We supply vacuum furnaces and coaters and need a high-vacuum pump to hang under their chambers. It is a water-cooled 4 inch oil diffusion pump with an elbow on its inlet and its own backing pipe.

1. Volume: 200 a year.
2. At least 100 L/s of air at the chamber port, and an ultimate pressure below 5e-6 mbar. Our rotary pump holds 0.1 mbar behind it.
3. The chamber port is horizontal, with a plain round seat 100 mm in diameter and 25 mm long for our sleeve coupling. Its axis lies at most 230 mm above the pump's inlet joint.
4. The inlet joint is 4 inch ASA (228.6 outside, eight 19 mm holes on 190.5). The foreline joint is 1 inch ASA (108 outside, four 16 mm holes on 79.4). The backing line takes a 19.05 mm tube pointing down. Include a backing gauge with a 1/8 NPT thread.
5. It hangs upright on two M10 studs 76 mm apart and two M8 studs 26 mm apart, on two upright plates that we place to your drawing. Mass at most 32 kg.
6. Apart from hoses and cords, everything stays within 250 mm of the pump's axis. The floor is 1,000 mm below the inlet joint, and the heater is serviced from below.
7. 230 V single phase on a 10 A fuse, at most 1,600 W at 230 V.
8. Water: 1 L/min at up to 6 bar, leaving at most 30 K warmer even with mains 10% high. Supply hose 6 mm, return port G1/8.
9. The boiler falls below 60 °C within 30 minutes of switching off.
10. A dry boiler switches its heat off until reset by hand. Provide a seat for our water-failure switch (two M3 screws, 30 mm apart).
11. Keep oil out of the chamber and backing line without refrigeration. The jets come out through the inlet for cleaning, with hand tools.
12. The maker is a small vacuum shop that turns, welds and bends tube. Its tube is at most 6 m long, and its bender needs a straight of 1.5 tube diameters between bends in different planes.

# The design

**What the pump must withstand**

The vacuum wall carries 1 bar from outside and the water circuit 6 bar from inside. The hangers carry the whole weight. At 253 V the heater gives 21% more heat, and the water must still carry it away.

**Design decisions**

1. **Barrel.** I take 114.3 x 3 pipe in 304L, 620 mm long. A long tube of this section collapses at about 2E/(1-ν²) x (3/114.3)³ = 7.7 MPa, against 0.1 MPa. Schedule 40 pipe, 6 mm thick, would add about 5 kg and take the pump from 28.3 to 33 kg, over the limit.

2. **Chamber elbow.** The coupling needs a 100 mm seat, so I use a bought 101.6 x 3.05 short-radius elbow (radius 89) and turn the seat on its spigot.
   - The port's axis lies 114 + 89 = 203 mm above the joint.
   - A long-radius elbow (133) would give 247 mm. It fits only if the neck is cut by 17 mm or more, and the gas path still grows by about 50 mm.
   - The gas path is 366 mm long and 95 mm in bore. It passes 12.1 x 9.5³/36.6 = 283 L/s, or 210 L/s with its entrance loss.

3. **Three ring jets and an ejector.** The gap between skirt and wall narrows from 26 to 14 to 5 mm as the gas is compressed. The throats are 1.3, 1.8 and 2.5 mm. An ejector with an 11 mm throat blows the gas into the side arm. With about 300 L/s estimated at the flange, the elbow leaves about 124 L/s at the port.

4. **A jet stack clamped by one nut.** A welded stack could not be opened for cleaning. Here tubes, nozzle rings and spun skirts locate on each other's spigots, and a rod with a knurled nut clamps them.
   - Rod and tubes are all aluminium. Over 534 mm and 230 K, a stainless rod would grow about 0.7 mm less than the tubes and strain the stack.
   - The bell is the widest piece at 105.9 mm, so the stack passes the 108.3 mm bore at nominal size.
   - A tapered collar on the floor centres the stack, and a pin in a notch aims the ejector.
   - A spring seats it with about 36 N. An inrush of air can lift it 6.1 mm, less than the 8 mm the pin stands up, so it drops back in place.

5. **Boiler.** The floor is 12 mm thick with five grooves 7 mm deep, which raise the wetted face to about 2.7 times a flat one. The heater is a flat ring clamped underneath, dry and replaceable. Cartridges in the oil would need wells through the vacuum wall. Its load is 1,450 W / 67 cm² = 22 W/cm², so contact matters. A dimpled plate yields under the clamp plate and spreads the force.

6. **Water in coils.** A jacket would put water directly behind the vacuum wall and its welds, where one pinhole floods the pump. With brazed copper tube, two walls must leak.
   - The main coil is 8 x 0.9 tube in three lengths. The first joint is there because stock is 6 m long, the second to get round the arm.
   - At its second joint it steps 27 mm along the barrel to pass the 25 mm arm.
   - A 6 mm coil then cools the arm. The bender's 9 mm straights make its turns on the arm's bend oval, so they touch for only half their round.

7. **A separate quench coil.** Running water round the boiler would steal heat in pumping. The lowest ten turns are therefore a second circuit, dry until shut-down, with a stainless drain for the first steam. The valve and hose that feed it are not in the model yet.

8. **Oil control.** A nickel-plated copper cold cap, cooled through its spider and the flange, hangs 9.7 mm below the top jet's lip and about 3 mm clear of it. The foreline arm rises from the barrel, so condensed oil runs back. Three half-plates on a rod block the straight path through it, except for 0.5 mm at the rim. The backing pipe crosses over at its highest point, where the gauge stands 7° off upright, and then turns down.

9. **Seals.** FKM O-rings of 3.53 mm lie in 2.7 mm depth: 0.83/3.53 = 24% squeeze, with the flanges metal to metal.

10. **Hanging.** Two 5 mm steel ears sit under the inlet flange, so the weight presses on them. Their slots open downward over the studs. With all 278 N on the narrow ear, 54 mm from its nearer bolt, the net section of 32 x 5 mm sees 15 N·m / 133 mm³ = 113 MPa, against a yield of 235 MPa.
   - The elbow's bolts pass through the ears too. If they alone held the ears, the pump would lie loose on them whenever the elbow came off for cleaning, and could slip off and hurt someone. Each ear therefore has two M8 x 16 screws of its own, which go up into the inlet flange outside its seal and stay tight when the elbow comes off.
   - Without elbow and bolts the pump weighs 28.3 - 6.6 - 1.4 = 20.3 kg. With all 200 N on the narrow ear, 80 mm from its nearer screw, the section of 41 x 5 mm there sees 16 N·m / 171 mm³ = 94 MPa. If one screw took all the tipping, 19 N·m over at least 20 mm, it would carry 950 N, or 26 MPa.

**Making 200 a year**

- Barrel, jet tubes and straight pipes: sawn from stock with square ends, ports drilled.
- Flanges and floor: laser blanks, turned and drilled. The inlet's face and groove are turned after welding, which would distort them.
- Nozzle rings, ejector, elbow spigot, reducer, ports, water bosses, pillars and stack nut: turned.
- Outlet socket and switch pad: milled, as are the floor's oil channels, the water bosses' hollowed feet and the outer tube's notch.
- Caps, skirts and bell: spun from sheet, with 4 mm corner radii on 1.2 mm metal.
- Coils, arm, drain and backing bend: bent on the tube bender.
- Ears: laser cut and folded, holes clear of the bend.
- Baffles, spider, plates and lid: laser cut.
- Bought: elbow fitting, heater, cut-out, gauge, junction box, water and drain fittings, seals, fasteners.

**Assembly**

1. Fit pin and studs to the floor and weld it to the barrel.
2. Thread the arm coil over the loose arm, then weld the arm on.
3. Slide the lower coil on from the boiler end, the upper and middle coils from the inlet end, and the quench coil from the boiler end.
4. Weld on the flanges and boiler cover. Pass the gauge through the barrel, leak-test, braze the copper, turn the inlet face, test again and paint.
5. Fit cut-out, heater, crush plate, clamp plate, insulation, shield and pillars from below. Wire the box and close the lid.
6. Clamp the jet stack on the bench, lower it in one piece, and add spring and cold cap.
7. Fit foreline baffle, backing pipe, elbow and ears, the ears' own screws before the elbow's bolts, then water fittings and gauge. Fill with 250 mL of oil once it hangs upright.

**Check against the brief**

| Need | Verdict |
|---|---|
| 200 a year | To be tested: stock tube, laser blanks and bought fittings suit it, but shop hours are not worked out |
| 100 L/s at the port | To be tested; estimate 124 |
| Below 5e-6 mbar | To be tested, like the speed, with 0.1 mbar behind the pump; designed for 1e-6 |
| Port seat and height | Met: 100 x 25, axis at 203 mm |
| ASA joints, 19.05 tube, gauge thread | Met: 228.6 with eight 19 holes on 190.5, 108 with four 16 holes on 79.4, tube end 19.05 pointing down, 1/8 NPT |
| Water connections | Met: elbow for 6 mm hose, G1/8 return port |
| Studs | Fit met: slots 11 wide on 76, 9 wide on 26. Ears under the tipping load to be tested |
| 32 kg | Met: 28.3 kg |
| 250 mm from axis | Met: 223 mm, at the backing pipe |
| Floor at 1,000 mm, heater serviced from below | Met: drain ends at about 870, lid screws at 702, which leaves 298 mm under the lid |
| 1,600 W, 10 A | Met: 1,450 W, 6.3 A |
| 30 K water rise | Met: 1,450/69.8 = 21 K, and 25 K at 253 V |
| 6 bar | Coil wall met: 0.6 x 6.2/1.8 = 2 MPa, and annealed copper yields at 33 MPa or more. Joints and hose to be tested |
| 60 °C in 30 minutes | To be tested with the quench coil running. Who supplies its valve and second hose must be settled with the buyer first |
| Dry-boiler cut-out | Fitted, 380 °C with hand reset. Margin over the running temperature to be tested |
| Switch seat | Met: two M3 holes 30 mm apart |
| Oil kept out | To be tested |
| Jets out through the inlet | Not shown yet: 1.2 mm clear all round at nominal size, provided the welds inside the barrel are dressed flush. Pipe tolerance, ovality and weld shrinkage can use this up, so each welded barrel must pass a gauge of the bell's size |

**Trade-offs I accept**

- The pump does not sense lost water. The furnace must interlock the heater through the switch on the pad.
- The line between the ears passes 53 mm from the axis, and I estimate that elbow and foreline put the centre of mass 15 mm further out. The studs need nuts to hold 278 N x 68 mm = 19 N·m of tipping, and this twist in the ears is to be tested.
- One boiler feeds all the jets, so the oil is not fractionated.
- The crush plate is renewed with every heater.

design.py (build123d, millimetres) builds the pieces and their assembly, and ends with product, the parts list, where each made piece names the folder of its shop programs. Its other words: bodies: what moves as one, the first standing still; joins: how the copies of a body hold; joints: a tree, each at 0 in the pose drawn; after: joints that move first; stops: copies that meet at the end of a range; springs: their two ends; cables: drawn only; order: each copy with the way it comes from, and how far; show: about six seconds of the product at work; along: threaded on before the wire is fixed; yearly: how many are made in a year; spec: the ratings, loads, sizes and flows of such a product; lead: screwed in along its way; harnesses: wires and cables with their ends, holds and runs, cut to length; fills: oil, gas, sand, potting or vacuum in a vessel, not drawn. Part 1 of 2:

FILE: design.py
"""Water-cooled oil diffusion pump, 4 inch, with inlet elbow and backing pipe."""
from math import acos, atan2, ceil, cos, degrees, hypot, radians, sin, sqrt, tan, tau

from build123d import *


# Pump frame: z runs from the inlet's seal face to the boiler; angles count from between the two bolts on the elbow's side.
ROLL, TILT, RISE = 18.3, 7.3, 141.9
EDGE, PLAY = 0.5, 0.2  # broken edges; play in weld sockets

# Flanges: outside, bolt circle, holes, hole size, O-ring bore
INLET_ASA = (228.6, 190.5, 8, 19, 152)  # 4 inch ASA
FORE_ASA = (108, 79.4, 4, 16, 41)  # 1 inch ASA
INLET_T, ELBOW_T, FORE_T, SOCKET = 18, 17, 14, 8
CORD, GROOVE_W, GROOVE_H = 3.53, 4.8, 2.7  # O-rings squeezed 24%

# Barrel and boiler
BARREL_D, PIPE_WALL, BARREL_END, PIPE_PLAY = 114.3, 3, 630, 0.55  # 4 inch pipe, schedule 10S; its socket takes it 0.8 oversize
BARREL_R, BARREL_BORE, BARREL_START = BARREL_D / 2, BARREL_D - 2 * PIPE_WALL, INLET_T - SOCKET
FLOOR_T, RIB_H, RIB_GAP, RIB_GAPS, CHANNEL_W = 12, 7, 4, (19.5, 26, 32.5, 45.5, 52), 6  # ribs treble the wetted face
GUIDE_H, GUIDE_WALL, GUIDE_LEAD = 12, 3, 4  # tapered collar that centres the jet stack
BASE_Z = BARREL_END + FLOOR_T
HEATER_D, HEATER_BORE, HEATER_T, HEATER_LEG, BEAD_L = 100, 38, 8, 37, 8  # lies within the bell's rim
LEG_D, LEG_R, LEG_ANGLE, LEG_HOLE = 6.5, 33, 20, 9  # the heater's cold ends
CLAMP_T, STUD_R, STUD_HOLE = 6, 37, 7
CRUSH_T, DIMPLE_D, DIMPLE_H, DIMPLES = 0.5, 3, 1, ((45, 12), (24, 6))
CLAMP_Z = HEATER_T + DIMPLE_H + CRUSH_T
FIBRE_Z, FIBRE_T, SHIELD_T = CLAMP_Z + CLAMP_T, 12, 0.5  # between the heater pack and the wiring
CUTOUT_PITCH, CUTOUT_FOOT, WELL_D = 24, 0.9, 22
PILLAR_L, PILLAR_HEX, PILLAR_NECK, PILLAR_TAP, LID_TAP = 41, 14, 10, 15, 10
LID_Z = FIBRE_Z + PILLAR_L
SHEET, COVER_T, COVER_L, COVER_BORE = 1.5, 2.5, 59, BARREL_D + 2 * PLAY
COVER_Z = LID_Z - 1 - COVER_L  # the lid bears on the pillars; the slit vents the wiring room

# Junction box on its stub
STUB_ANGLE, STUB_Z, STUB_FOOT, STUB_L, STUB_D, HUB_D, HUB_T = 33, 35, 57.5, 54.5, 24, 42, 6
STUB_BORE, STUB_END, STUB_NOSE, KNOCKOUT, HUB_SCREW_R = 14, 22, 2.5, 22.2, 16
BOX_L, BOX_W, BOX_H, BOX_T, BOX_X, BOX_TURN = 102, 54, 48, 1.6, 29, 45
BOX_END, BOX_SCREWS, GLAND_D, GLAND_PITCH, GLAND_Z, MAINS_D = BOX_X + BOX_L / 2, 83, 20, 1.5, 18, 11.5  # M20 x 1.5 gland
BLOCK_X, BLOCK_H, POLE_Y, POLE_Z, LUG_T, LOCK_T = 35, 15, 5, 11, 0.8, 0.9

# Elbow
BEND_D, BEND_WALL, ELBOW_R, BEAD_W, BEAD_H = 101.6, 3.05, 89, 9, 0.7  # short-radius fitting, 4 inch outside, schedule 10S
ELBOW_D, ELBOW_WALL, NECK_END, ELBOW_ANGLE = 100, 2.5, 114, -2  # the neck is of the stock tube nearest to the fitting's bore
SPIGOT_L, SEAT_D, SEAT_L = 112, 100, 25  # turned flush with the bend

# Ears: width, back edge, outer face of the foot, slot pitch, slot width, bolt holes, screw holes
BOLT_X, BOLT_Y = (INLET_ASA[1] / 2 * f(radians(180 / INLET_ASA[2])) for f in (cos, sin))
EAR_SCREW, EAR_SCREW_HOLE, EAR_SCREW_Y = 8, 9, 10  # these hold the ears while the elbow is off
EAR_SCREWS = [Pos(side * EAR_SCREW_Y, edge * BOLT_X) for edge in (1, -1) for side in (-1, 1)]
WIDE_ANGLE, WIDE_OFFSET = 96, 14  # the way the wide ear's foot faces, and its middle off the pump's axis
WIDE_SEAT = Rot(Z=WIDE_ANGLE) * Pos(Y=-WIDE_OFFSET)
WIDE_EAR = (125, 64, 139, 76, 11, *[[tuple((WIDE_SEAT.inverse() * Pos(side * y, BOLT_X)).position) for side in (-1, 1)] for y in (BOLT_Y, EAR_SCREW_Y)])
NARROW_EAR = (50, -62, 93, 26, 9, [(-BOLT_Y, 0), (BOLT_Y, 0)], [(-EAR_SCREW_Y, 0), (EAR_SCREW_Y, 0)])
EAR_T, EAR_R, EAR_FOOT, EAR_SLOT, EAR_HOLE = 5, 6, 80, 35, 18

# Foreline. A bent tube is rows of: straight, turn about the tube, bend angle, radius, pitch
ARM_D, ARM_WALL, BACK_D, WALL = 25, 2, 28, 1.5
ARM_ANGLE, ARM_Z, ARM_OUT, ARM_R, FORE_Z = 313, 396, 124, 50, 198
ARM = [(ARM_OUT - ARM_R - BARREL_BORE / 2, 0, 90, ARM_R), (ARM_Z - ARM_R - FORE_Z - FORE_T + SOCKET,)]
BACK_ANGLE, BACK_DROP, BACK_SPAN, BACK_R, RUN_L = 209, 64, 200, 42, 308
BACK = [(BACK_DROP - BACK_R - FORE_T + SOCKET, 0, 90, BACK_R), (BACK_SPAN - 2 * BACK_R, 0, 90, BACK_R), (4,)]
REDUCER_L, REDUCER_STEP, REDUCER_D, END_D, END_BORE, END_L = 56, 27, 22, 19.05, 16, 60  # 3/4 inch tube end
WELD_LIP_D, WELD_LIP_W = 29.4, 3  # raised seam between run and reducer
PORT_AT, PORT_RAKE, PORT_NECK, PORT_D, PORT_L, PORT_BORE, PORT_IN = 141, 7, 12.8, 16, 30, 7.5, 3.5
NPT, NPT_CORE, NPT_PITCH, NPT_TAPER, NPT_L, NPT_RELIEF = 10.24, 8.8, 0.941, 1 / 16, 7.5, 2  # 1/8 NPT at its mouth, ASME B1.20.1
NPT_TIP = round(NPT - (NPT_L + NPT_RELIEF / 2) * NPT_TAPER, 2)  # the taper thread is drawn plain at its small end
GAUGE_L, PLUG_L = 44, 49

# Cooling coils, all left-handed
COIL_D, THIN_D, COIL_WALL, COIL_BEND, THIN_BEND, LAP, EASE = 8, 6, 0.9, 26, 15, 6, 8
COIL_R, ARM_COIL_R = (BARREL_D + COIL_D) / 2 + 0.1, (ARM_D + THIN_D) / 2 + 0.15  # with the braze gap
WATER_ANGLE, MAIN_Z, QUENCH_Z = 130, 48, 481
BOSS_D, BOSS_L, BOSS_HOLE, GAS, GAS_PITCH, GAS_DRILL = 18, 20, 6.5, 9.73, 0.907, 8.8  # G1/8 water ports
GAS_TAP, GAS_STUD, GAS_RING = 9, 6.5, 1
BRAZE, SADDLE = 0.05, 0.8  # gap and depth of the bosses' hollowed feet
OUTLET_W, OUTLET_L, OUTLET_START, OUTLET_TAP = 20, 25, 5, 11  # square block, brazed to the arm
LEAD_ANGLE, LEAD_START, LEAD_HIGH, TAIL = 38, 4, BARREL_R + BOSS_HOLE, 12
LEAD_CORNER = (COIL_R - LEAD_HIGH * cos(radians(LEAD_ANGLE))) / sin(radians(LEAD_ANGLE))
LEAD_ROUND = COIL_BEND * tan(radians(LEAD_ANGLE / 2))
LEAD_IN = (LEAD_CORNER - LEAD_ROUND - LEAD_START, 0, LEAD_ANGLE, COIL_BEND)
LEAD_ON = sqrt(LEAD_HIGH**2 + LEAD_CORNER**2 - COIL_R**2) - LEAD_ROUND
# The main coil is three lengths, which meet in couplings: one under the arm, as tube comes 6 m long, and one beside it
JOG_WRAP, JOG_LIFT, JOINT_GAP, COUPLING_WALL = 45, 2, 0.5, 0.8
UPPER_RISE, LOWER_RISE = 4.4, 27  # along the barrel, over each joint
CLOSE_WRAP, OPEN_WRAP, MIDDLE_WRAP, MAIN_TURNS, MAIN_PITCH = 2070, 2357, 2696, 23, 17.5
# The arm coil's half turns fan round the bend; the bender's straights make these and the last turn oval on the far side
FAN, HALF_TURNS, GRIP, STRAIGHT_WRAP, OUTLET_PITCH = 90 / 14, 12, 1.5 * THIN_D, 2297, 16
ARM_PITCH = 4 * ARM_R * tan(radians(FAN / 2))
QUENCH_COIL = [LEAD_IN, (LEAD_ON, 0, 270, COIL_R, -22), (0, 0, 3465, COIL_R, -13.2), (TAIL,)]
DRAIN = [(9, -90, 90, THIN_BEND), (44, -171, 88, THIN_BEND), (118, -145, 109, THIN_BEND), (10,)]
DRAIN_TAIL, UNION_L, UNION_GAP = 182, 24, 6
PAD_ANGLE, PAD_Z, PAD_L, PAD_W, PAD_T, PAD_HOLES, PAD_TOP = 135, 376, 42, 25, 8, 30, 70
PAD_R = COIL_R + COIL_D / 2 + 0.1

# Jet stack: one chimney feeds all jets at the boiler's pressure
# A stage: tube, height of its mouth, what stands on its ring, throat, skirt angle, vapour holes, their size, their circle
ROD_D, ROD_IN, ROD_THREAD = 8, 10, 16  # of aluminium like the tubes, so that it grows with them
TOP = (32, 577, ROD_D, 1.3, 25, 7, 7, 19.4)
MIDDLE = (55, 460, TOP[0], 1.8, 25, 16, 7, 42)
LOWER = (80, 334, MIDDLE[0], 2.5, 13, 22, 8, 66)
RING_IN, LIP, HUB_TOP, LEDGE, TUBE_PLAY, CHIMNEY_WALL = 5, 3, 11, 1, 0.3, 3.5
SPUN_T, SPUN_R, SKIRT_H = 1.2, 4, 26
CROWN = HUB_TOP + SPUN_T
STACK_H = TOP[1] + CROWN
OIL_HOLE, OIL_HOLE_Z, SPLASH_Z, SPLASH_D, SPLASH_T, SPLASH_ARM = 5, 8, 55, 48, 4, 8
ROD_L = STACK_H + ROD_IN - SPLASH_Z
BELL, BELL_GAP = (49.6, 2, 62), 3  # gathers the vapour of the floor's rim, and leads the stack down the bore
WINDOW_D, WINDOW_Z, WINDOWS = 14, 43, 8  # from the bell into the outer tube
KNOB_D, KNOB_H, NUT_D, NUT_H, NUT_CORE, NUT_TAP = 20, 8, 12, 27, 6.8, 15
PIN_D, PIN_L, PIN_R, PIN_IN, KEY_W, KEY_H, KEY_FLARE = 4, 14, 40.5, 6, 4.5, 11, 3  # aims the ejector
EJECTOR_D, EJECTOR_L, EJECTOR_IN, EJECTOR_THROAT, EJECTOR_MOUTH, EJECTOR_Z = 16, 9, 3, 11, 14, BARREL_END - ARM_Z
COLD_CAP = (25, 6, 70)  # crown radius, wall angle, depth: it ends 10 below the top jet's lip
SPIDER_D, SPIDER_T, SPIDER_ARM, SPIDER_Z, SPIDER_SCREW_R, SINK_D = 136, 6, 10, 6.5, 62, 6.8
PILOT_D, PILOT_L = 6, 22  # steadies the stack's top
SPRING_D, SPRING_WIRE, SPRING_COILS, SPRING_FREE = 16, 1.5, 6, 40  # 36 N, and 43 N once the hot stack has grown 3
SPRING_L = BARREL_END - STACK_H - KNOB_H - SPIDER_Z - SPUN_T
STACK_LIFT = SPRING_L + KNOB_H - NUT_H
HANGER_T, BAFFLE_ROD, BAFFLE_GRIP, BAFFLE_PITCH, BAFFLES = 2.5, 3, 12, 35, 3
BAFFLE_L = BAFFLE_GRIP + BAFFLES * BAFFLE_PITCH + 5


def rod(d, z0, z1, mode=Mode.ADD):
    with Locations((0, 0, (z0 + z1) / 2)):
        Cylinder(d / 2, abs(z1 - z0), mode=mode)


def bore(d, z0, z1):
    rod(d, z0, z1, Mode.SUBTRACT)


def drilled(d, length):
    bore(d, 0, length)
    Cone(0, d / 2, 0.3 * d, align=(Align.CENTER, Align.CENTER, Align.MAX), mode=Mode.SUBTRACT)


def hexagon(flats, z0, z1, plane=Plane.XY):
    """A hexagon with its corners chamfered at both ends."""
    r, c = flats / 2, flats / 16
    with BuildPart(mode=Mode.PRIVATE) as head:
        with BuildSketch(Plane.XY.offset(z0)):
            RegularPolygon(r, 6, major_radius=False)
        extrude(amount=z1 - z0)
        with BuildSketch(Plane.XZ):
            Polygon((0, z0), (0.98 * r, z0), (1.2 * r, z0 + 0.9 * c), (1.2 * r, z1 - 0.9 * c), (0.98 * r, z1), (0, z1), align=None)
        revolve(mode=Mode.INTERSECT)
    add(plane * head.part)


def rims(builder, d):
    return builder.edges().filter_by(GeomType.CIRCLE).filter_by(lambda e: abs(e.radius - d / 2) < 1e-4).sort_by(Axis.Z)


def ring(d, hole, length):
    with BuildPart() as part:
        rod(d, 0, length)
        if hole:
            bore(hole, 0, length)
    return part.part


def bolt_places(asa):
    return list(PolarLocations(asa[1] / 2, asa[2], 180 / asa[2]).local_locations)


def walk(at, feed, turn=0, angle=0, radius=0, pitch=0, share=1):
    """A tube's frame (x ahead, y into the bend) after a straight and that share of its bend."""
    return at * Pos(feed, 0, 0) * Rot(X=turn) * Pos(0, radius, pitch * share * angle / 360) * Rot(Z=share * angle) * Pos(0, -radius, 0)


def tube_end(rows):
    return walk(tube_end(rows[:-1]), *rows[-1]) if rows else Location()


def helix_points(start, row):
    """Points of a helix for a chain of tangent arcs, two to a step; its ends ease into the straights."""
    *_, angle, radius, pitch = row
    ease, steps = EASE / (radians(angle) * radius), ceil(angle / 120)
    shares = [0, *[ease + (1 - 2 * ease) * k / steps for k in range(steps + 1)], 1]
    frames = [walk(start, *row, share=s) for s in shares]
    ways = [(f.x_axis.direction + f.z_axis.direction * (pitch / (tau * radius) * (0 < s < 1))).normalized() for f, s in zip(frames, shares)]
    for a, b, u, v in zip(frames, frames[1:], ways, ways[1:]):
        chord = b.position - a.position
        reach = chord.length**2 / (chord.dot(u + v) + hypot(chord.dot(u + v), chord.length * (u - v).length))
        yield from (a.position + (chord + (u - v) * reach) / 2, b.position)


def bent(d, wall, rows):
    path = []
    for k, row in enumerate(rows):
        start = tube_end(rows[:k])
        point, heading = walk(start, row[0]).position, start.x_axis.direction
        if row[0]:
            path.append(Edge.make_line(start.position, point))
        for end in helix_points(start, row) if len(row) == 5 else [walk(start, *row).position] if len(row) == 4 else []:
            path.append(Edge.make_tangent_arc(point, heading, end))
            point, heading = end, path[-1] % 1
    with BuildPart() as tube:
        with BuildSketch(Plane.YZ) as section:
            Circle(d / 2)
            Circle(d / 2 - wall, mode=Mode.SUBTRACT)
        skins = [Shell.sweep(Wire.make_circle(r, Plane(edge @ 0, z_dir=edge % 0)), edge).face() for edge in path for r in (d / 2, d / 2 - wall)]
        add(Solid(Shell([section.sketch.face(), *skins, tube_end(rows) * section.sketch.face()])))
    return tube.part


def dogleg(rise, shift=0):
    """Rows that lead one length of coil off the barrel into a coupling, and the next length back on, rise further along."""
    wrap = radians(JOG_WRAP)
    leg, half = COIL_R * tan(wrap / 2) + JOG_LIFT / sin(wrap), COIL_R * tan(wrap / 2) - JOG_LIFT / tan(wrap)
    slant = atan2(rise / 2, half)
    angle = acos(cos(wrap) * cos(slant))
    turn, back = degrees(atan2(tan(slant), sin(wrap))), degrees(atan2(sin(slant), tan(wrap)))
    corner, bend = COIL_BEND * tan(angle / 2), (degrees(angle), COIL_BEND)
    tail = hypot(half, rise / 2) - corner - JOINT_GAP / 2
    return [(leg - corner, -turn, *bend), (tail - shift,)], [(tail + shift, 2 * back, *bend), (leg - corner, -turn)]


# Places in the pump frame
FLIP, AHEAD = Rot(X=180), Rot(Y=90)
MAIN_BOSS, QUENCH_BOSS = (Rot(Z=WATER_ANGLE) * Pos(BARREL_R, 0, z) * AHEAD * Rot(Z=-90) for z in (MAIN_Z, QUENCH_Z))
COIL_START = Pos(LEAD_START, 0, BOSS_HOLE) * Rot(X=-90)
(UPPER_OFF, MIDDLE_ON), (MIDDLE_OFF, LOWER_ON) = dogleg(UPPER_RISE), dogleg(LOWER_RISE, LAP / 2)
UPPER_COIL = [LEAD_IN, (LEAD_ON, 0, CLOSE_WRAP, COIL_R, -15.5), (0, 0, OPEN_WRAP, COIL_R, -MAIN_PITCH), *UPPER_OFF]
MIDDLE_COIL = [MIDDLE_ON[0], (*MIDDLE_ON[1], MIDDLE_WRAP, COIL_R, -MAIN_PITCH), *MIDDLE_OFF]
MIDDLE_START = MAIN_BOSS * COIL_START * tube_end(UPPER_COIL) * Pos(X=JOINT_GAP)
LOWER_START = MIDDLE_START * tube_end(MIDDLE_COIL) * Pos(X=JOINT_GAP)
JOINT_LEAD = -tau * (COIL_R + JOG_LIFT) / tan(acos(LOWER_START.x_axis.direction.Z))  # of the twist that shuts this joint
# The arm coil's tail lies along the barrel, and the lower coil's end slips over it
ARM_FAN = [(0, 0, 90, ARM_COIL_R, -ARM_PITCH), (GRIP, HALF_TURNS * FAN - 90, 180, ARM_COIL_R, -ARM_PITCH),
           *[(GRIP, FAN * (-1)**k, 180, ARM_COIL_R, -ARM_PITCH) for k in range(HALF_TURNS - 1)]]
FAN_END = Rot(Z=ARM_ANGLE) * Pos(ARM_OUT - ARM_COIL_R, 0, ARM_Z - ARM_R + (ARM_R - ARM_COIL_R) * tan(radians(FAN / 2))) * Rot(Z=-90)
FAN_START = FAN_END * walk(tube_end(ARM_FAN), GRIP, -FAN).inverse()
LINK_X, LINK_Y, LINK_Z = FAN_START.position
LINK_OUT = sqrt(LINK_X**2 + LINK_Y**2 - COIL_R**2)
LINK_ANGLE = degrees(atan2(LINK_Y, LINK_X) + atan2(LINK_OUT, COIL_R))
LOWER_WRAP = 360 * MAIN_TURNS + WATER_ANGLE - LINK_ANGLE - (LEAD_ANGLE + CLOSE_WRAP + OPEN_WRAP + MIDDLE_WRAP + 4 * JOG_WRAP)
LOWER_COIL = [LOWER_ON[0], (*LOWER_ON[1], LOWER_WRAP, COIL_R, -16), (LINK_OUT - COIL_BEND, 90, 90, COIL_BEND), (TAIL,)]
LINK_L = (LOWER_START * tube_end(LOWER_COIL)).position.Z + LAP - LINK_Z
LINK = FAN_START * Pos(X=-LINK_L)
ARM_COIL = [(LINK_L, *ARM_FAN[0][1:]), *ARM_FAN[1:], (GRIP, -FAN, STRAIGHT_WRAP, ARM_COIL_R, -ARM_PITCH),
            *[(GRIP, 0, 180, ARM_COIL_R, -OUTLET_PITCH)] * 2, (OUTLET_START + LAP,)]
OUTLET = LINK * tube_end(ARM_COIL) * Pos(X=-LAP) * AHEAD
DRAIN_START = QUENCH_BOSS * COIL_START * tube_end(QUENCH_COIL) * Pos(X=-LAP)
UNION = DRAIN_START * tube_end(DRAIN) * Pos(X=UNION_GAP / 2) * AHEAD
ARM_START = Rot(Z=ARM_ANGLE) * Pos(BARREL_BORE / 2, 0, ARM_Z) * Rot(X=-90)
FORE = Rot(Z=ARM_ANGLE) * Pos(ARM_OUT, 0, FORE_Z) * Rot(Z=BACK_ANGLE - ARM_ANGLE - 90)
BACK_START = FORE * Pos(Z=SOCKET - FORE_T) * AHEAD
RUN = BACK_START * tube_end(BACK) * AHEAD
PORT_SEAT = Pos(BACK[0][0] + BACK_R, PORT_AT) * Rot(Y=90 - PORT_RAKE) * Pos(Z=BACK_D / 2 - PORT_IN)
GAUGE = BACK_START * PORT_SEAT * Pos(Z=PORT_L)
BEND = Pos(Z=-NECK_END) * Rot(Z=ELBOW_ANGLE - 90) * AHEAD
SPIGOT = walk(BEND, 0, 0, 90, ELBOW_R) * AHEAD
STACK = Rot(Z=ARM_ANGLE) * Pos(Z=BARREL_END) * FLIP
BASE = Rot(Z=STUB_ANGLE) * Pos(Z=BASE_Z)
HEATER = BASE * Rot(Z=120)
STUB = BASE * Pos(STUB_FOOT, 0, STUB_Z) * AHEAD * Rot(Z=180 + BOX_TURN)
BOX = STUB * Pos(Z=STUB_L)
GLAND = BOX * Pos(BOX_END, 0, GLAND_Z) * AHEAD
FEED, QUENCH_FEED = MAIN_BOSS * Pos(Z=BOSS_L + GAS_RING) * Rot(Z=-12), QUENCH_BOSS * Pos(Z=BOSS_L + GAS_RING)
EARTH_SCREW, *HUB_SCREWS = (Rot(Z=angle) * Pos(X=HUB_SCREW_R) for angle in (45, 135, 315))
EARTH = BOX * EARTH_SCREW * Pos(Z=BOX_T)
KEYED = Rot(Z=ARM_ANGLE - STUB_ANGLE)
PIN_PLACE = KEYED * Pos(X=PIN_R)
CHANNELS = [[(KEYED * Pos(Y=side * r)).position for r in (RIB_GAPS[0] + 2, RIB_GAPS[-1] - 2)] for side in (-1, 1)]
WINDOW_PLACES = [p * Pos(Z=WINDOW_Z) * AHEAD for p in PolarLocations(LOWER[0] / 2, WINDOWS)]
STUDS = list(PolarLocations(STUD_R, 3, 60))
LEGS = [Rot(Z=side * LEG_ANGLE) * Pos(X=LEG_R) for side in (1, -1)]
SPIDER_SCREWS = list(PolarLocations(SPIDER_SCREW_R, 6, 90))
CUTOUT_SCREWS = list(PolarLocations(CUTOUT_PITCH / 2, 2, 90))
COVER_SCREWS = [Pos(X=BOX_X + side * BOX_SCREWS / 2) for side in (-1, 1)]
DIMPLE_PLACES = [p for r, n in DIMPLES for p in PolarLocations(r, n, 180 / n)]
POSE = Pos(Z=RISE) * Rot(Y=-TILT) * Rot(X=-ROLL) * Plane.YZ.location


# ---- Body
def flange(asa, thick, pipe, wall, recess=None, play=PLAY):
    """Socket-weld flange, seal face on z = 0."""
    with BuildPart() as part:
        rod(asa[0], 0, thick)
        chamfer(rims(part, asa[0]), 1)
        if recess:
            bore(recess[0], 0, recess[1])
        bore(pipe - 2 * wall, 0, thick)
        bore(pipe + 2 * play, thick - SOCKET, thick)
        with Locations(bolt_places(asa)):
            Hole(asa[3] / 2)
    return part.part


def make_inlet_flange():
    with BuildPart() as part:
        add(flange(INLET_ASA, INLET_T, BARREL_D, PIPE_WALL, (SPIDER_D + 2 * PLAY, SPIDER_Z), PIPE_PLAY))
        with BuildSketch():
            Circle(INLET_ASA[4] / 2 + GROOVE_W)
            Circle(INLET_ASA[4] / 2, mode=Mode.SUBTRACT)
        extrude(amount=GROOVE_H, mode=Mode.SUBTRACT)
        with Locations(SPIDER_SCREWS):
            bore(3, SPIDER_Z, SPIDER_Z + 6)
            bore(2.5, SPIDER_Z, SPIDER_Z + 8)
        with Locations(EAR_SCREWS):
            bore(EAR_SCREW, 0, INLET_T)  # tapped right through, outside the seal
    return part.part


def make_barrel():
    with BuildPart() as part:
        rod(BARREL_D, BARREL_START, BARREL_END)
        bore(BARREL_BORE, BARREL_START, BARREL_END)
        with Locations(Pos(Z=ARM_Z) * AHEAD):
            bore(ARM_D, 0, BARREL_D)
    return part.part


def spigot(tube):
    """What enters a drawn jet tube at its least bore."""
    return tube - 2 * (WALL + TUBE_PLAY)


def floor_blank():
    with BuildPart() as part:
        rod(BARREL_D, 0, FLOOR_T)
        chamfer(rims(part, BARREL_D)[-1], EDGE)
        guide = spigot(LOWER[0])
        rod(guide, GUIDE_LEAD - GUIDE_H, 0)
        with Locations((0, 0, GUIDE_LEAD / 2 - GUIDE_H)):
            Cone((guide - GUIDE_LEAD) / 2, guide / 2, GUIDE_LEAD)
        bore(guide - 2 * GUIDE_WALL, -GUIDE_H, 0)
    return part.part


def make_boiler_floor():
    """The outermost groove leaves a lip of the barrel's section for the butt weld; two channels lead the oil inward."""
    with BuildPart() as part:
        add(floor_blank())
        for r in RIB_GAPS:
            add(ring(2 * r + RIB_GAP, 2 * r - RIB_GAP, RIB_H), mode=Mode.SUBTRACT)
        with BuildSketch(Plane.XY.offset(RIB_H)):
            for inner, outer in CHANNELS:
                SlotCenterPoint((inner + outer) / 2, outer, CHANNEL_W)
        extrude(amount=-RIB_H - GUIDE_H, mode=Mode.SUBTRACT)
        with Locations(PIN_PLACE):
            bore(PIN_D - 0.02, 0, PIN_IN + 1)
        with Locations(CUTOUT_SCREWS):
            bore(3, FLOOR_T - 6, FLOOR_T)
            bore(2.5, FLOOR_T - 8, FLOOR_T)
    return part.part


def make_foreline_arm():
    return bent(ARM_D, ARM_WALL, ARM)


def make_foreline_flange():
    """The O-ring lies in a turned recess; the baffle's hanger backs it from inside."""
    return flange(FORE_ASA, FORE_T, ARM_D, ARM_WALL, (FORE_ASA[4] + 2 * GROOVE_W, GROOVE_H))


def ear(width, back, reach, pitch, slot, holes, screw_holes):
    with BuildPart() as part:
        with BuildSketch(Plane.XZ) as side:
            Polygon((back, 0), (reach, 0), (reach, EAR_FOOT), (reach - EAR_T, EAR_FOOT), (reach - EAR_T, EAR_T), (back, EAR_T), align=None)
            fillet(side.vertices().sort_by_distance((reach - EAR_T, EAR_T))[0], EAR_R)
            fillet(side.vertices().sort_by_distance((reach, 0))[0], EAR_R + EAR_T)
        extrude(amount=width / 2, both=True)
        with Locations(holes):
            Hole(EAR_HOLE / 2)
        with Locations(screw_holes):
            Hole(EAR_SCREW_HOLE / 2)
        with BuildSketch(Plane.YZ.offset(reach)):
            with Locations((-pitch / 2, EAR_FOOT), (pitch / 2, EAR_FOOT)):
                SlotOverall(2 * EAR_SLOT, slot, rotation=90)
        extrude(amount=-EAR_T, mode=Mode.SUBTRACT)
    return part.part


def make_wide_ear():
    return ear(*WIDE_EAR)


def make_narrow_ear():
    return ear(*NARROW_EAR)


# ---- Cooling
def make_upper_coil():
    return bent(COIL_D, COIL_WALL, UPPER_COIL)


def make_middle_coil():
    return bent(COIL_D, COIL_WALL, MIDDLE_COIL)


def make_lower_coil():
    return bent(COIL_D, COIL_WALL, LOWER_COIL)


def make_quench_coil():
    return bent(COIL_D, COIL_WALL, QUENCH_COIL)


def make_arm_coil():
    return bent(THIN_D, COIL_WALL, ARM_COIL)


def make_drain_tube():
    return bent(THIN_D, COIL_WALL, DRAIN)


def make_drain_tail():
    return ring(THIN_D, THIN_D - 2 * COIL_WALL, DRAIN_TAIL)


def make_water_boss():
    with BuildPart() as part:
        rod(BOSS_D, -SADDLE, BOSS_L)
        chamfer(rims(part, BOSS_D)[-1], EDGE)
        with Locations(Pos(Z=-BARREL_R) * Rot(X=90)):
            bore(BARREL_D + 2 * BRAZE, -BOSS_D, BOSS_D)
        bore(GAS, BOSS_L - GAS_TAP, BOSS_L)
        for place, d in ((Pos(Z=BOSS_HOLE - 1), GAS_DRILL), (Pos(Z=BOSS_HOLE) * AHEAD, COIL_D + 0.1)):
            with Locations(place):
                drilled(d, BOSS_L)
    return part.part


def make_outlet_socket():
    """Hollowed at one edge to lie on the arm; its flats take a second spanner."""
    with BuildPart() as part:
        with Locations((0, 0, OUTLET_L / 2)):
            Box(OUTLET_W, OUTLET_W, OUTLET_L)
        with Locations(Pos(0, ARM_COIL_R, -OUTLET_START) * AHEAD):
            bore(ARM_D + 2 * BRAZE, -OUTLET_W, OUTLET_W)
        bore(GAS, OUTLET_L - OUTLET_TAP, OUTLET_L)
        with Locations((0, 0, OUTLET_L - OUTLET_TAP - 3)):
            drilled(GAS_DRILL, OUTLET_L)
        bore(THIN_D + 0.1, 0, OUTLET_L)
    return part.part


def make_switch_pad():
    """Seat for the host machine's water-failure switch, hollowed to lie on two turns."""
    with BuildPart() as part:
        with Locations((0, 0, PAD_T / 2)):
            Box(PAD_L, PAD_W, PAD_T)
        with Locations(Pos(Z=PAD_TOP) * Rot(X=90)):
            bore(2 * PAD_R, -PAD_W, PAD_W)
        with GridLocations(PAD_HOLES, 0, 2, 1):
            Hole(1.5)
    return part.part


# ---- Elbow and backing pipe
def make_elbow_flange():
    return flange(INLET_ASA, ELBOW_T, ELBOW_D, ELBOW_WALL)


def make_elbow_neck():
    return ring(ELBOW_D, ELBOW_D - 2 * ELBOW_WALL, NECK_END - ELBOW_T + SOCKET)


def weld_bead(pipe):
    """Over a seam at x = 0, with the straight pipe behind it and the bend ahead."""
    with BuildPart() as bead:
        with BuildSketch():
            with BuildLine():
                cap = ThreePointArc((-BEAD_W / 2, pipe / 2), (0, BEND_D / 2 + BEAD_H), (BEAD_W / 2, BEND_D / 2 - 1))
                Polyline(cap @ 1, (0, BEND_D / 2 - 1), (0, pipe / 2), cap @ 0)
            make_face()
        revolve(axis=Axis.X)
    return bead.part


def make_elbow_bend():
    with BuildPart() as part:
        add(bent(BEND_D, BEND_WALL, [(0, 0, 90, ELBOW_R)]))
        add(weld_bead(ELBOW_D))  # the welder's beads over the two seams, drawn with the bought bend
        add(walk(Location(), 0, 0, 90, ELBOW_R) * Rot(Y=180) * weld_bead(BEND_D))
    return part.part


def make_elbow_spigot():
    with BuildPart() as part:
        rod(BEND_D, 0, SPIGOT_L - SEAT_L)
        rod(SEAT_D, 0, SPIGOT_L)
        bore(BEND_D - 2 * BEND_WALL, 0, SPIGOT_L)
        chamfer([*part.edges().group_by(Axis.Z)[-1], rims(part, BEND_D)[-1]], 0.3)
    return part.part


def make_backing_flange():
    return flange(FORE_ASA, FORE_T, BACK_D, WALL)


def make_backing_bend():
    with BuildPart() as part:
        add(bent(BACK_D, WALL, BACK))
        with Locations(PORT_SEAT):
            bore(PORT_NECK + PLAY, -5, 5)
    return part.part


def make_backing_run():
    return ring(BACK_D, BACK_D - 2 * WALL, RUN_L)


def make_reducer():
    with BuildPart() as part:
        rod(BACK_D, 0, REDUCER_STEP)
        rod(REDUCER_D, 0, REDUCER_L)
        rod(WELD_LIP_D, 0, WELD_LIP_W)
        chamfer([rims(part, WELD_LIP_D)[0], rims(part, BACK_D)[-1], rims(part, REDUCER_D)[-1]], EDGE)
        bore(END_BORE, 0, REDUCER_L)
        bore(END_D + PLAY, REDUCER_L - SOCKET, REDUCER_L)
        with Locations((0, 0, 10)):
            Cone(BACK_D / 2 - WALL, END_BORE / 2, 20, mode=Mode.SUBTRACT)
    return part.part


def make_backing_end():
    with BuildPart() as part:
        add(ring(END_D, END_BORE, END_L))
        chamfer(rims(part, END_D), EDGE)
        chamfer(rims(part, END_BORE), 0.3)
    return part.part


def make_gauge_port():
    with BuildPart() as part:
        rod(PORT_D, PORT_L - 16, PORT_L)
        chamfer(rims(part, PORT_D), EDGE)
        rod(PORT_NECK, 0, PORT_L)
        bore(NPT_TIP, PORT_L - NPT_L, PORT_L)
        bore(NPT, PORT_L - NPT_L - NPT_RELIEF, PORT_L - NPT_L)
        bore(PORT_BORE, 0, PORT_L)
    return part.part


# ---- Jet stack and baffles
def jet_tube(stage, below=None):
    return ring(stage[0], stage[0] - 2 * WALL, stage[1] - (below[1] + CROWN if below else 0))


def make_centre_tube():
    return jet_tube(TOP, MIDDLE)


def make_middle_tube():
    return jet_tube(MIDDLE, LOWER)


def make_outer_tube():
    mouth = KEY_W / 2 + KEY_FLARE
    with BuildPart() as part:
        add(jet_tube(LOWER))
        with BuildSketch(Plane.YZ):
            SlotOverall(2 * KEY_H, KEY_W, rotation=90)  # flared notch over the floor's pin
            Polygon((-mouth, 0), (mouth, 0), (0, mouth), align=None)
            with Locations((0, EJECTOR_Z)):
                Circle(EJECTOR_D / 2)
        extrude(amount=LOWER[0], mode=Mode.SUBTRACT)
        with Locations(Pos(Z=OIL_HOLE_Z) * Rot(X=90)):
            bore(OIL_HOLE, -LOWER[0], LOWER[0])
        with Locations(WINDOW_PLACES):
            bore(WINDOW_D, -2 * WALL, WALL)
    return part.part


def vapour_holes(stage):
    *_, count, _, circle = stage
    return list(PolarLocations(circle / 2, count, 180 + 180 / count).local_locations)


def neck(stage):
    """What centres a stage's skirt: the rod, or the ring's spigot for the next tube."""
    return ROD_D if stage is TOP else spigot(stage[2])


def ring_bore(stage):
    return ROD_D + PLAY if stage is TOP else stage[2] - 2 * CHIMNEY_WALL


def nozzle_ring(stage):
    """Sits in a tube's mouth; its lip is the throat's inner wall, its hub carries the skirt and the next tube."""
    tube, _, above, *_, hole, _ = stage
    with BuildPart() as part:
        rod(spigot(tube), -RING_IN, 0)
        chamfer(rims(part, spigot(tube))[0], 0.3)
        rod(tube + 2 * LEDGE, 0, LIP)
        rod(max(above + 2 * LEDGE, NUT_D), LIP, HUB_TOP)
        if stage is not TOP:
            rod(neck(stage), HUB_TOP, CROWN + RING_IN)
            chamfer(rims(part, neck(stage))[-1], 0.3)
        bore(ring_bore(stage), -RING_IN, CROWN + RING_IN)
        with Locations(vapour_holes(stage)):
            Hole(hole / 2)
    return part.part


def make_top_ring():
    return nozzle_ring(TOP)


def make_middle_ring():
    return nozzle_ring(MIDDLE)


def make_lower_ring():
    return nozzle_ring(LOWER)


def skirt_form(stage):
    tube, _, _, throat, angle, *_ = stage
    return tube / 2 + LEDGE + throat / cos(radians(angle)) - (HUB_TOP - LIP) * tan(radians(angle)), angle, SKIRT_H


def mandrel(form, hole):
    crown, angle, depth = form
    with BuildLine() as line:
        FilletPolyline((hole / 2, 0), (crown, 0), (crown + depth * tan(radians(angle)), depth), radius=SPUN_R)
    return line.wire()


def spun(form, hole):
    with BuildPart() as part:
        with BuildSketch(Plane.XZ):
            with BuildLine():
                add(mandrel(form, hole))
                outside = add(mandrel(form, hole).offset_2d(SPUN_T, side=Side.RIGHT, closed=False))
                for end in (0, 1):
                    point = mandrel(form, hole) @ end
                    Line(point, outside.vertices().sort_by_distance(point)[0])
            make_face()
        revolve()
    return part.part


def make_jet_cap():
    return spun(skirt_form(TOP), neck(TOP) + PLAY)


def make_middle_skirt():
    return spun(skirt_form(MIDDLE), neck(MIDDLE) + PLAY)


def make_lower_skirt():
    return spun(skirt_form(LOWER), neck(LOWER) + PLAY)


def make_boiler_bell():
    return spun(BELL, LOWER[0] + PLAY)


def make_cold_cap():
    return spun(COLD_CAP, PILOT_D + PLAY)


def spider_blank():
    with BuildPart() as part:
        with BuildSketch():
            Circle(SPIDER_D / 2)
            Circle(BARREL_BORE / 2, mode=Mode.SUBTRACT)
            Circle(COLD_CAP[0] - SPUN_R)
            with PolarLocations(SPIDER_SCREW_R / 2, 3, 90):
                Rectangle(SPIDER_SCREW_R, SPIDER_ARM)
        extrude(amount=SPIDER_T)
    return part.part


def make_cold_cap_spider():
    with BuildPart() as part:
        add(spider_blank())
        Hole(PILOT_D / 2 + BRAZE)
        with Locations([p * FLIP for p in SPIDER_SCREWS]):
            CounterSinkHole(1.7, SINK_D / 2, counter_sink_angle=90)
    return part.part


def make_splash_baffle():
    """Throws droplets back and anchors the tie rod in the outer tube."""
    with BuildPart() as part:
        with BuildSketch():
            with PolarLocations(0, 2, 180 / WINDOWS, 180):
                Rectangle(LOWER[0], SPLASH_ARM)
            Circle(LOWER[0] / 2 - WALL - PLAY, mode=Mode.INTERSECT)
            Circle(SPLASH_D / 2)
        extrude(amount=SPLASH_T)
        Hole((ROD_D + PLAY) / 2)
    return part.part


def make_ejector_nozzle():
    with BuildPart() as part:
        rod(EJECTOR_D + 2, 0, EJECTOR_L)
        chamfer(rims(part, EJECTOR_D + 2)[-1], 1.5)
        rod(EJECTOR_D - PLAY, -EJECTOR_IN, 0)
        bore(EJECTOR_THROAT, -EJECTOR_IN, EJECTOR_L)
        with Locations((0, 0, EJECTOR_L / 2)):
            Cone(EJECTOR_THROAT / 2, EJECTOR_MOUTH / 2, EJECTOR_L, mode=Mode.SUBTRACT)
    return part.part


def make_tie_rod():
    return ring(ROD_D, 0, ROD_L)


def make_stack_nut():
    """Knurled: clamps the stack by hand and lifts it out. Its sleeve guides the spring and takes the cold cap's pilot."""
    with BuildPart() as part:
        rod(KNOB_D, 0, KNOB_H)
        chamfer(rims(part, KNOB_D), EDGE)
        rod(NUT_D, 0, NUT_H)
        bore(NUT_CORE, 0, NUT_H)
        chamfer(rims(part, NUT_CORE)[-1], 2)
        bore(ROD_D, 0, NUT_TAP)
    return part.part


def make_stack_spring():
    return ring(SPRING_D, SPRING_D - 2 * SPRING_WIRE, SPRING_L)


def make_baffle_hanger():
    with BuildPart() as part:
        with BuildSketch():
            Circle(FORE_ASA[4] / 2)
            Circle(BACK_D / 2 - WALL, mode=Mode.SUBTRACT)
            Rectangle(BACK_D, 3)
            Circle(4)
        extrude(amount=HANGER_T)
        Hole((BAFFLE_ROD + PLAY) / 2)
    return part.part


def make_baffle_rod():
    return ring(BAFFLE_ROD, 0, BAFFLE_L)


def make_baffle_plate():
    with BuildPart() as part:
        add(ring(ARM_D - 2 * ARM_WALL - 1, BAFFLE_ROD + PLAY, SHEET))
        split(bisect_by=Plane.YZ.offset(-3.5))
    return part.part


# ---- Heater pack and boiler cover
def heater_plate(thick, d=HEATER_D, hole=HEATER_BORE, stud_hole=STUD_HOLE):
    with BuildPart() as part:
        add(ring(d, hole, thick))
        with Locations(STUDS):
            Hole(stud_hole / 2)
        with Locations(LEGS):
            Hole(LEG_HOLE / 2)
    return part.part


def make_clamp_plate():
    return heater_plate(CLAMP_T)


def make_crush_plate():
    with BuildPart() as part:
        add(heater_plate(CRUSH_T))
        for z, mode in ((CRUSH_T, Mode.ADD), (0, Mode.SUBTRACT)):
            with Locations([p * Pos(Z=z + DIMPLE_H / 2) for p in DIMPLE_PLACES]):
                Cone(DIMPLE_D / 2 + DIMPLE_H, DIMPLE_D / 2, DIMPLE_H, mode=mode)
    return part.part


def make_pillar_nut():
    """Its neck clamps the heater, its shoulder holds the insulation on the clamp plate, and its end carries the lid."""
    with BuildPart() as part:
        with BuildSketch(Plane.XY.offset(FIBRE_T + SHIELD_T)):
            RegularPolygon(PILLAR_HEX / 2, 6, major_radius=False)
        extrude(amount=PILLAR_L - FIBRE_T - SHIELD_T)
        rod(PILLAR_NECK, 0, PILLAR_L)
        bore(6, 0, PILLAR_TAP)
        bore(5, 0, PILLAR_TAP + 3)
        bore(4, PILLAR_L - LID_TAP, PILLAR_L)
        bore(3.3, PILLAR_L - LID_TAP - 3, PILLAR_L)
    return part.part


def make_boiler_cover():
    with BuildPart() as part:
        add(ring(COVER_BORE + 2 * COVER_T, COVER_BORE, COVER_L))
        with Locations(Pos(Z=STUB_Z - COVER_Z) * AHEAD):
            bore(STUB_END + 0.25, 0, COVER_BORE)
    return part.part


def make_boiler_lid():
    with BuildPart() as part:
        rod(COVER_BORE + 2 * COVER_T, 0, SHEET)
        with Locations(STUDS):
            Hole(2.25)  # three screws
    return part.part


def make_insulation():
    return heater_plate(FIBRE_T, COVER_BORE - 1, WELL_D, PILLAR_NECK + 1)


def make_heat_shield():
    """Faces the fibre board toward the wiring room."""
    return heater_plate(SHIELD_T, COVER_BORE - 1, WELL_D, PILLAR_NECK + 1)


def make_well_liner():
    """Keeps the heater's radiation off the cut-out."""
    return ring(HEATER_BORE - 1, WELL_D, FIBRE_T)


def make_conduit_stub():
    """Its flange carries the box and the earth screw; its nose lines the box's knockout."""
    with BuildPart() as part:
        rod(STUB_END, 0, STUB_L + STUB_NOSE)
        rod(STUB_D, STUB_NOSE, STUB_L)
        rod(HUB_D, STUB_L - HUB_T, STUB_L)
        bore(STUB_BORE, 0, STUB_L + STUB_NOSE)
        chamfer([*rims(part, STUB_BORE), *rims(part, HUB_D)], 1)
        with Locations(EARTH_SCREW, *HUB_SCREWS):
            bore(4, STUB_L - HUB_T, STUB_L)
    return part.part


# ---- Bought parts
def make_heater():
    with BuildPart() as part:
        add(ring(HEATER_D, HEATER_BORE, HEATER_T))
        with Locations(STUDS):
            Hole(STUD_HOLE / 2 + 1)
        with Locations(LEGS):
            rod(LEG_D, 0, HEATER_LEG - BEAD_L)
    return part.part


def make_cutout():
    with BuildPart() as part:
        with BuildSketch():
            SlotOverall(CUTOUT_PITCH + 8, 8, rotation=90)
        extrude(amount=CUTOUT_FOOT)
        rod(16.2, 0, 4.5)
        rod(15, 0, 13)
        rod(3, 0, 19)  # reset button
        with Locations((0, -6, 17.5), (0, 6, 17.5)):
            Box(6.3, 0.8, 9)
        with Locations(CUTOUT_SCREWS):
            Hole(1.7)
    return part.part


def make_junction_box():
    with BuildPart() as part:
        with BuildSketch(), Locations((BOX_X, 0)):
            RectangleRounded(BOX_L, BOX_W, 7)
        extrude(amount=BOX_H)
        fillet(part.edges().group_by(Axis.Z)[0], 4)
        offset(amount=-BOX_T, openings=part.faces().sort_by(Axis.Z)[-1])
        sides = [Pos(BOX_X + x, side * BOX_W / 2, BOX_H / 2) * Rot(X=90) for x in (-29, 0, 29) for side in (-1, 1)]
        with Locations(*sides, Pos(BOX_END - BOX_L, 0, BOX_H / 2) * AHEAD):
            Torus(11, 0.6, mode=Mode.SUBTRACT)  # shut knockouts
        with Locations([(BOX_X + side * (BOX_L / 2 - 7.5), 0, BOX_H - 1.5) for side in (-1, 1)]):
            Box(13, 10, 3)
        with Locations(COVER_SCREWS):
            bore(4, BOX_H - 3, BOX_H)
        bore(KNOCKOUT, 0, BOX_T)
        # Holes drilled on fitting
        with Locations(EARTH_SCREW, *HUB_SCREWS):
            bore(4.5, 0, BOX_T)
        with Locations((BLOCK_X, 0)):
            bore(3.4, 0, BOX_T)
        with Locations(Pos(BOX_END - BOX_T, 0, GLAND_Z) * AHEAD):
            bore(GLAND_D + 0.25, 0, BOX_T)
    return part.part


def make_box_cover():
    with BuildPart() as part:
        with BuildSketch(), Locations((BOX_X, 0)):
            RectangleRounded(BOX_L + 5, BOX_W + 5, 4)
        extrude(amount=BOX_T)
        with Locations(COVER_SCREWS):
            Hole(2.25)
    return part.part


def make_terminal_block():
    with BuildPart() as part:
        with Locations((0, 0, BLOCK_H / 2)):
            Box(18, 21, BLOCK_H)
        with Locations((0, -15.5, 12)):
            Box(26, 10, 24)  # the live pole's pull-out fuse carrier
        Hole(1.7)
        with GridLocations(10, 2 * POLE_Y, 2, 2):
            bore(4.5, BLOCK_H - 1, BLOCK_H)
        with Locations([Pos(x, y, POLE_Z) * AHEAD for x in (-9, 9) for y in (-POLE_Y, POLE_Y)]):
            bore(4, -3, 3)
    return part.part


def make_cord_gland():
    with BuildPart() as part:
        rod(GLAND_D, -7, 24)
        fillet(rims(part, GLAND_D)[-1], 3)
        hexagon(24, 0, 5.8)
        hexagon(24, 9, 19)
        bore(MAINS_D, -7, 24)
    return part.part


def make_water_elbow():
    with BuildPart() as part:
        rod(GAS, -GAS_STUD, 0)
        hexagon(14, 0, 5)
        with Locations(Rot(Z=-90) * Rot(Y=-90)):
            add(bent(10, 2.6, [(11, 0, 90, 7), (15,)]))
        hexagon(12, 12, 22, Plane((0, 0, 18), z_dir=(1, 0, 0)))
        bore(4.8, -GAS_STUD, 6)
        with Locations(Pos(Z=18) * AHEAD):
            bore(THIN_D, 10, 22)
    return part.part


def make_coil_coupling():
    return ring(COIL_D + 2 * (BRAZE + COUPLING_WALL), COIL_D + 2 * BRAZE, 2 * LAP)


def make_drain_union():
    with BuildPart() as part:
        rod(10, -UNION_L / 2, UNION_L / 2)
        for z0, z1 in ((-UNION_L / 2, -3), (-2, 2), (3, UNION_L / 2)):
            hexagon(12, z0, z1)
        bore(4, -UNION_L, UNION_L)
        for side in (-1, 1):
            bore(THIN_D, side * UNION_GAP / 2, side * UNION_L)
    return part.part


def make_gauge_tube():
    with BuildPart() as part:
        rod(31, 7, GAUGE_L)
        fillet(rims(part, 31)[0], 4)
        rod(NPT_TIP, -7, 7)
        hexagon(14, 1, 7)
        rod(8, GAUGE_L, GAUGE_L + 12)  # key of the octal base
        bore(5, -7, 30)
    return part.part


def make_gauge_plug():
    with BuildPart() as part:
        rod(34, 0, PLUG_L - 11)
        fillet(rims(part, 34)[-1], 10)
        rod(13, 0, PLUG_L)
        with Locations((0, 0, PLUG_L - 4)):
            Box(26, 9, 7)  # cord clamp
        bore(8, 0, 13)
    return part.part


def make_vented_screw():
    with BuildPart() as part:
        rod(3, -10, 0)
        Cone(1.5, 3.35, 1.85, align=(Align.CENTER, Align.CENTER, Align.MAX))
        Hole(0.4)
    return part.part


def o_ring(asa):
    with BuildPart() as part:
        Torus((asa[4] + CORD) / 2, CORD / 2)
    return part.part


def bolt(d, length, flats, head):
    with BuildPart() as part:
        rod(d, -length, 0)
        chamfer(rims(part, d)[0], 0.6)
        hexagon(flats, 0, head)
    return part.part


def nut(d, flats, high):
    with BuildPart() as part:
        hexagon(flats, 0, high)
        bore(d, 0, high)
    return part.part


def screw(d, length, head, high):
    with BuildPart() as part:
        rod(head, 0, high)
        fillet(rims(part, head)[-1], high / 2)
        rod(d, -length, 0)
    return part.part


def make_heater_stud():
    with BuildPart() as part:
        rod(7.5, 0, 1)
        rod(6, 0, 25)
    return part.part


if __name__ == "__main__":
    inlet_bolt, inlet_nut, inlet_washer = bolt(16, 60, 24, 10), nut(16, 24, 14.8), ring(30, 17, 3)
    fore_bolt, fore_nut, fore_washer = bolt(12, 50, 18, 7.5), nut(12, 18, 10.8), ring(24, 13, 2.5)
    boss, elbow, plate, stud = make_water_boss(), make_water_elbow(), make_baffle_plate(), make_heater_stud()
    pillar, bead = make_pillar_nut(), ring(LEG_D, 0, BEAD_L)
    stack, base, pack, fore, box, run = (POSE * place for place in (STACK, BASE, HEATER, FORE, BOX, RUN))
    assembly = Compound(children=[
        POSE * Rot(Z=ARM_ANGLE) * make_barrel(),  # Barrel-1
        POSE * make_inlet_flange(),  # Inlet flange-1
        base * Pos(Z=-FLOOR_T) * make_boiler_floor(),  # Boiler floor-1
        POSE * ARM_START * make_foreline_arm(),  # Foreline arm-1
        fore * make_foreline_flange(),  # Foreline flange-1
        *[POSE * place * boss for place in (MAIN_BOSS, QUENCH_BOSS)],  # Water boss
        POSE * MAIN_BOSS * COIL_START * make_upper_coil(),  # Upper coil-1
        *[POSE * place * Pos(X=-LAP - JOINT_GAP / 2) * AHEAD * make_coil_coupling() for place in (MIDDLE_START, LOWER_START)],  # Coil coupling
        POSE * MIDDLE_START * make_middle_coil(),  # Middle coil-1
        POSE * LOWER_START * make_lower_coil(),  # Lower coil-1
        POSE * QUENCH_BOSS * COIL_START * make_quench_coil(),  # Quench coil-1
        POSE * LINK * make_arm_coil(),  # Arm coil-1
        POSE * OUTLET * make_outlet_socket(),  # Outlet socket-1
        *[POSE * place * Pos(Z=BOSS_L) * ring(14, 10, GAS_RING) for place in (MAIN_BOSS, QUENCH_BOSS)],  # Port ring
        *[POSE * place * elbow for place in (FEED, QUENCH_FEED)],  # Water elbow
        POSE * DRAIN_START * make_drain_tube(),  # Drain tube-1
        POSE * UNION * make_drain_union(),  # Drain union-1
        POSE * UNION * Pos(Z=UNION_GAP / 2) * make_drain_tail(),  # Drain tail-1
        POSE * Rot(Z=PAD_ANGLE - 90) * Pos(0, PAD_TOP, PAD_Z) * Rot(X=90) * make_switch_pad(),  # Switch pad-1
        POSE * Pos(Z=GROOVE_H / 2) * o_ring(INLET_ASA),  # Inlet seal-1
        POSE * FLIP * make_elbow_flange(),  # Elbow flange-1
        POSE * Pos(Z=-NECK_END) * make_elbow_neck(),  # Elbow neck-1
        POSE * BEND * make_elbow_bend(),  # Elbow bend-1
        POSE * SPIGOT * make_elbow_spigot(),  # Elbow spigot-1
        POSE * Pos(Z=INLET_T) * WIDE_SEAT * make_wide_ear(),  # Wide ear-1
        POSE * Pos(0, -BOLT_X, INLET_T) * Rot(Z=180) * make_narrow_ear(),  # Narrow ear-1
        *[POSE * p * Pos(Z=INLET_T + EAR_T) * bolt(EAR_SCREW, 16, 13, 5.3) for p in EAR_SCREWS],  # Ear screw
        *[POSE * p * Pos(Z=INLET_T + EAR_T * (k % 4 in (1, 2))) * inlet_bolt for k, p in enumerate(bolt_places(INLET_ASA))],  # Inlet bolt
        *[POSE * p * FLIP * Pos(Z=ELBOW_T) * inlet_washer for p in bolt_places(INLET_ASA)],  # Inlet washer
        *[POSE * p * FLIP * Pos(Z=ELBOW_T + 3) * inlet_nut for p in bolt_places(INLET_ASA)],  # Inlet nut
        fore * Pos(Z=GROOVE_H / 2) * o_ring(FORE_ASA),  # Foreline seal-1
        fore * Pos(Z=GROOVE_H - HANGER_T) * make_baffle_hanger(),  # Baffle hanger-1
        fore * Pos(Z=-BAFFLE_GRIP) * make_baffle_rod(),  # Baffle rod-1
        *[fore * Pos(Z=BAFFLE_PITCH * k) * Rot(Z=180 * k) * plate for k in range(1, BAFFLES + 1)],  # Baffle plate
        fore * FLIP * make_backing_flange(),  # Backing flange-1
        POSE * BACK_START * make_backing_bend(),  # Backing bend-1
        run * make_backing_run(),  # Backing run-1
        run * Pos(Z=RUN_L) * make_reducer(),  # Reducer-1

        run * Pos(Z=RUN_L + REDUCER_L - SOCKET) * make_backing_end(),  # Backing end-1
        POSE * BACK_START * PORT_SEAT * make_gauge_port(),  # Gauge port-1
        POSE * GAUGE * make_gauge_tube(),  # Gauge tube-1
        POSE * GAUGE * Pos(Z=GAUGE_L) * make_gauge_plug(),  # Gauge plug-1
        *[fore * p * FLIP * Pos(Z=FORE_T + 2.5) * fore_bolt for p in bolt_places(FORE_ASA)],  # Foreline bolt
        *[fore * p * FLIP * Pos(Z=FORE_T) * fore_washer for p in bolt_places(FORE_ASA)],  # Head washer
        *[fore * p * Pos(Z=FORE_T) * fore_washer for p in bolt_places(FORE_ASA)],  # Foreline washer
        *[fore * p * Pos(Z=FORE_T + 2.5) * fore_nut for p in bolt_places(FORE_ASA)],  # Foreline nut
        stack * Pos(PIN_R, 0, -PIN_IN) * ring(PIN_D, 0, PIN_L),  # Locating pin-1
        stack * Pos(Z=SPLASH_Z) * make_tie_rod(),  # Tie rod-1
        stack * make_outer_tube(),  # Outer tube-1
        stack * Pos(Z=BELL[2] + BELL_GAP) * FLIP * make_boiler_bell(),  # Boiler bell-1
        stack * Pos(Z=LOWER[1] + CROWN) * make_middle_tube(),  # Middle tube-1
        stack * Pos(Z=MIDDLE[1] + CROWN) * make_centre_tube(),  # Centre tube-1
        stack * Pos(LOWER[0] / 2, 0, EJECTOR_Z) * AHEAD * make_ejector_nozzle(),  # Ejector nozzle-1
        stack * Pos(Z=SPLASH_Z) * make_splash_baffle(),  # Splash baffle-1
        stack * Pos(Z=LOWER[1]) * make_lower_ring(),  # Lower ring-1
        stack * Pos(Z=MIDDLE[1]) * make_middle_ring(),  # Middle ring-1
        stack * Pos(Z=TOP[1]) * make_top_ring(),  # Top ring-1
        stack * Pos(Z=LOWER[1] + HUB_TOP) * FLIP * make_lower_skirt(),  # Lower skirt-1
        stack * Pos(Z=MIDDLE[1] + HUB_TOP) * FLIP * make_middle_skirt(),  # Middle skirt-1
        stack * Pos(Z=TOP[1] + HUB_TOP) * FLIP * make_jet_cap(),  # Jet cap-1
        stack * Pos(Z=STACK_H) * make_stack_nut(),  # Stack nut-1
        stack * Pos(Z=STACK_H + KNOB_H) * make_stack_spring(),  # Stack spring-1
        POSE * Pos(Z=SPIDER_Z - SPIDER_T) * ring(PILOT_D, 0, PILOT_L),  # Pilot pin-1
        POSE * Pos(Z=SPIDER_Z - SPIDER_T) * make_cold_cap_spider(),  # Cold cap spider-1
        POSE * Pos(Z=SPIDER_Z + SPUN_T) * make_cold_cap(),  # Cold cap-1
        *[POSE * p * Pos(Z=SPIDER_Z - SPIDER_T + 0.05) * FLIP * make_vented_screw() for p in SPIDER_SCREWS],  # Spider screw
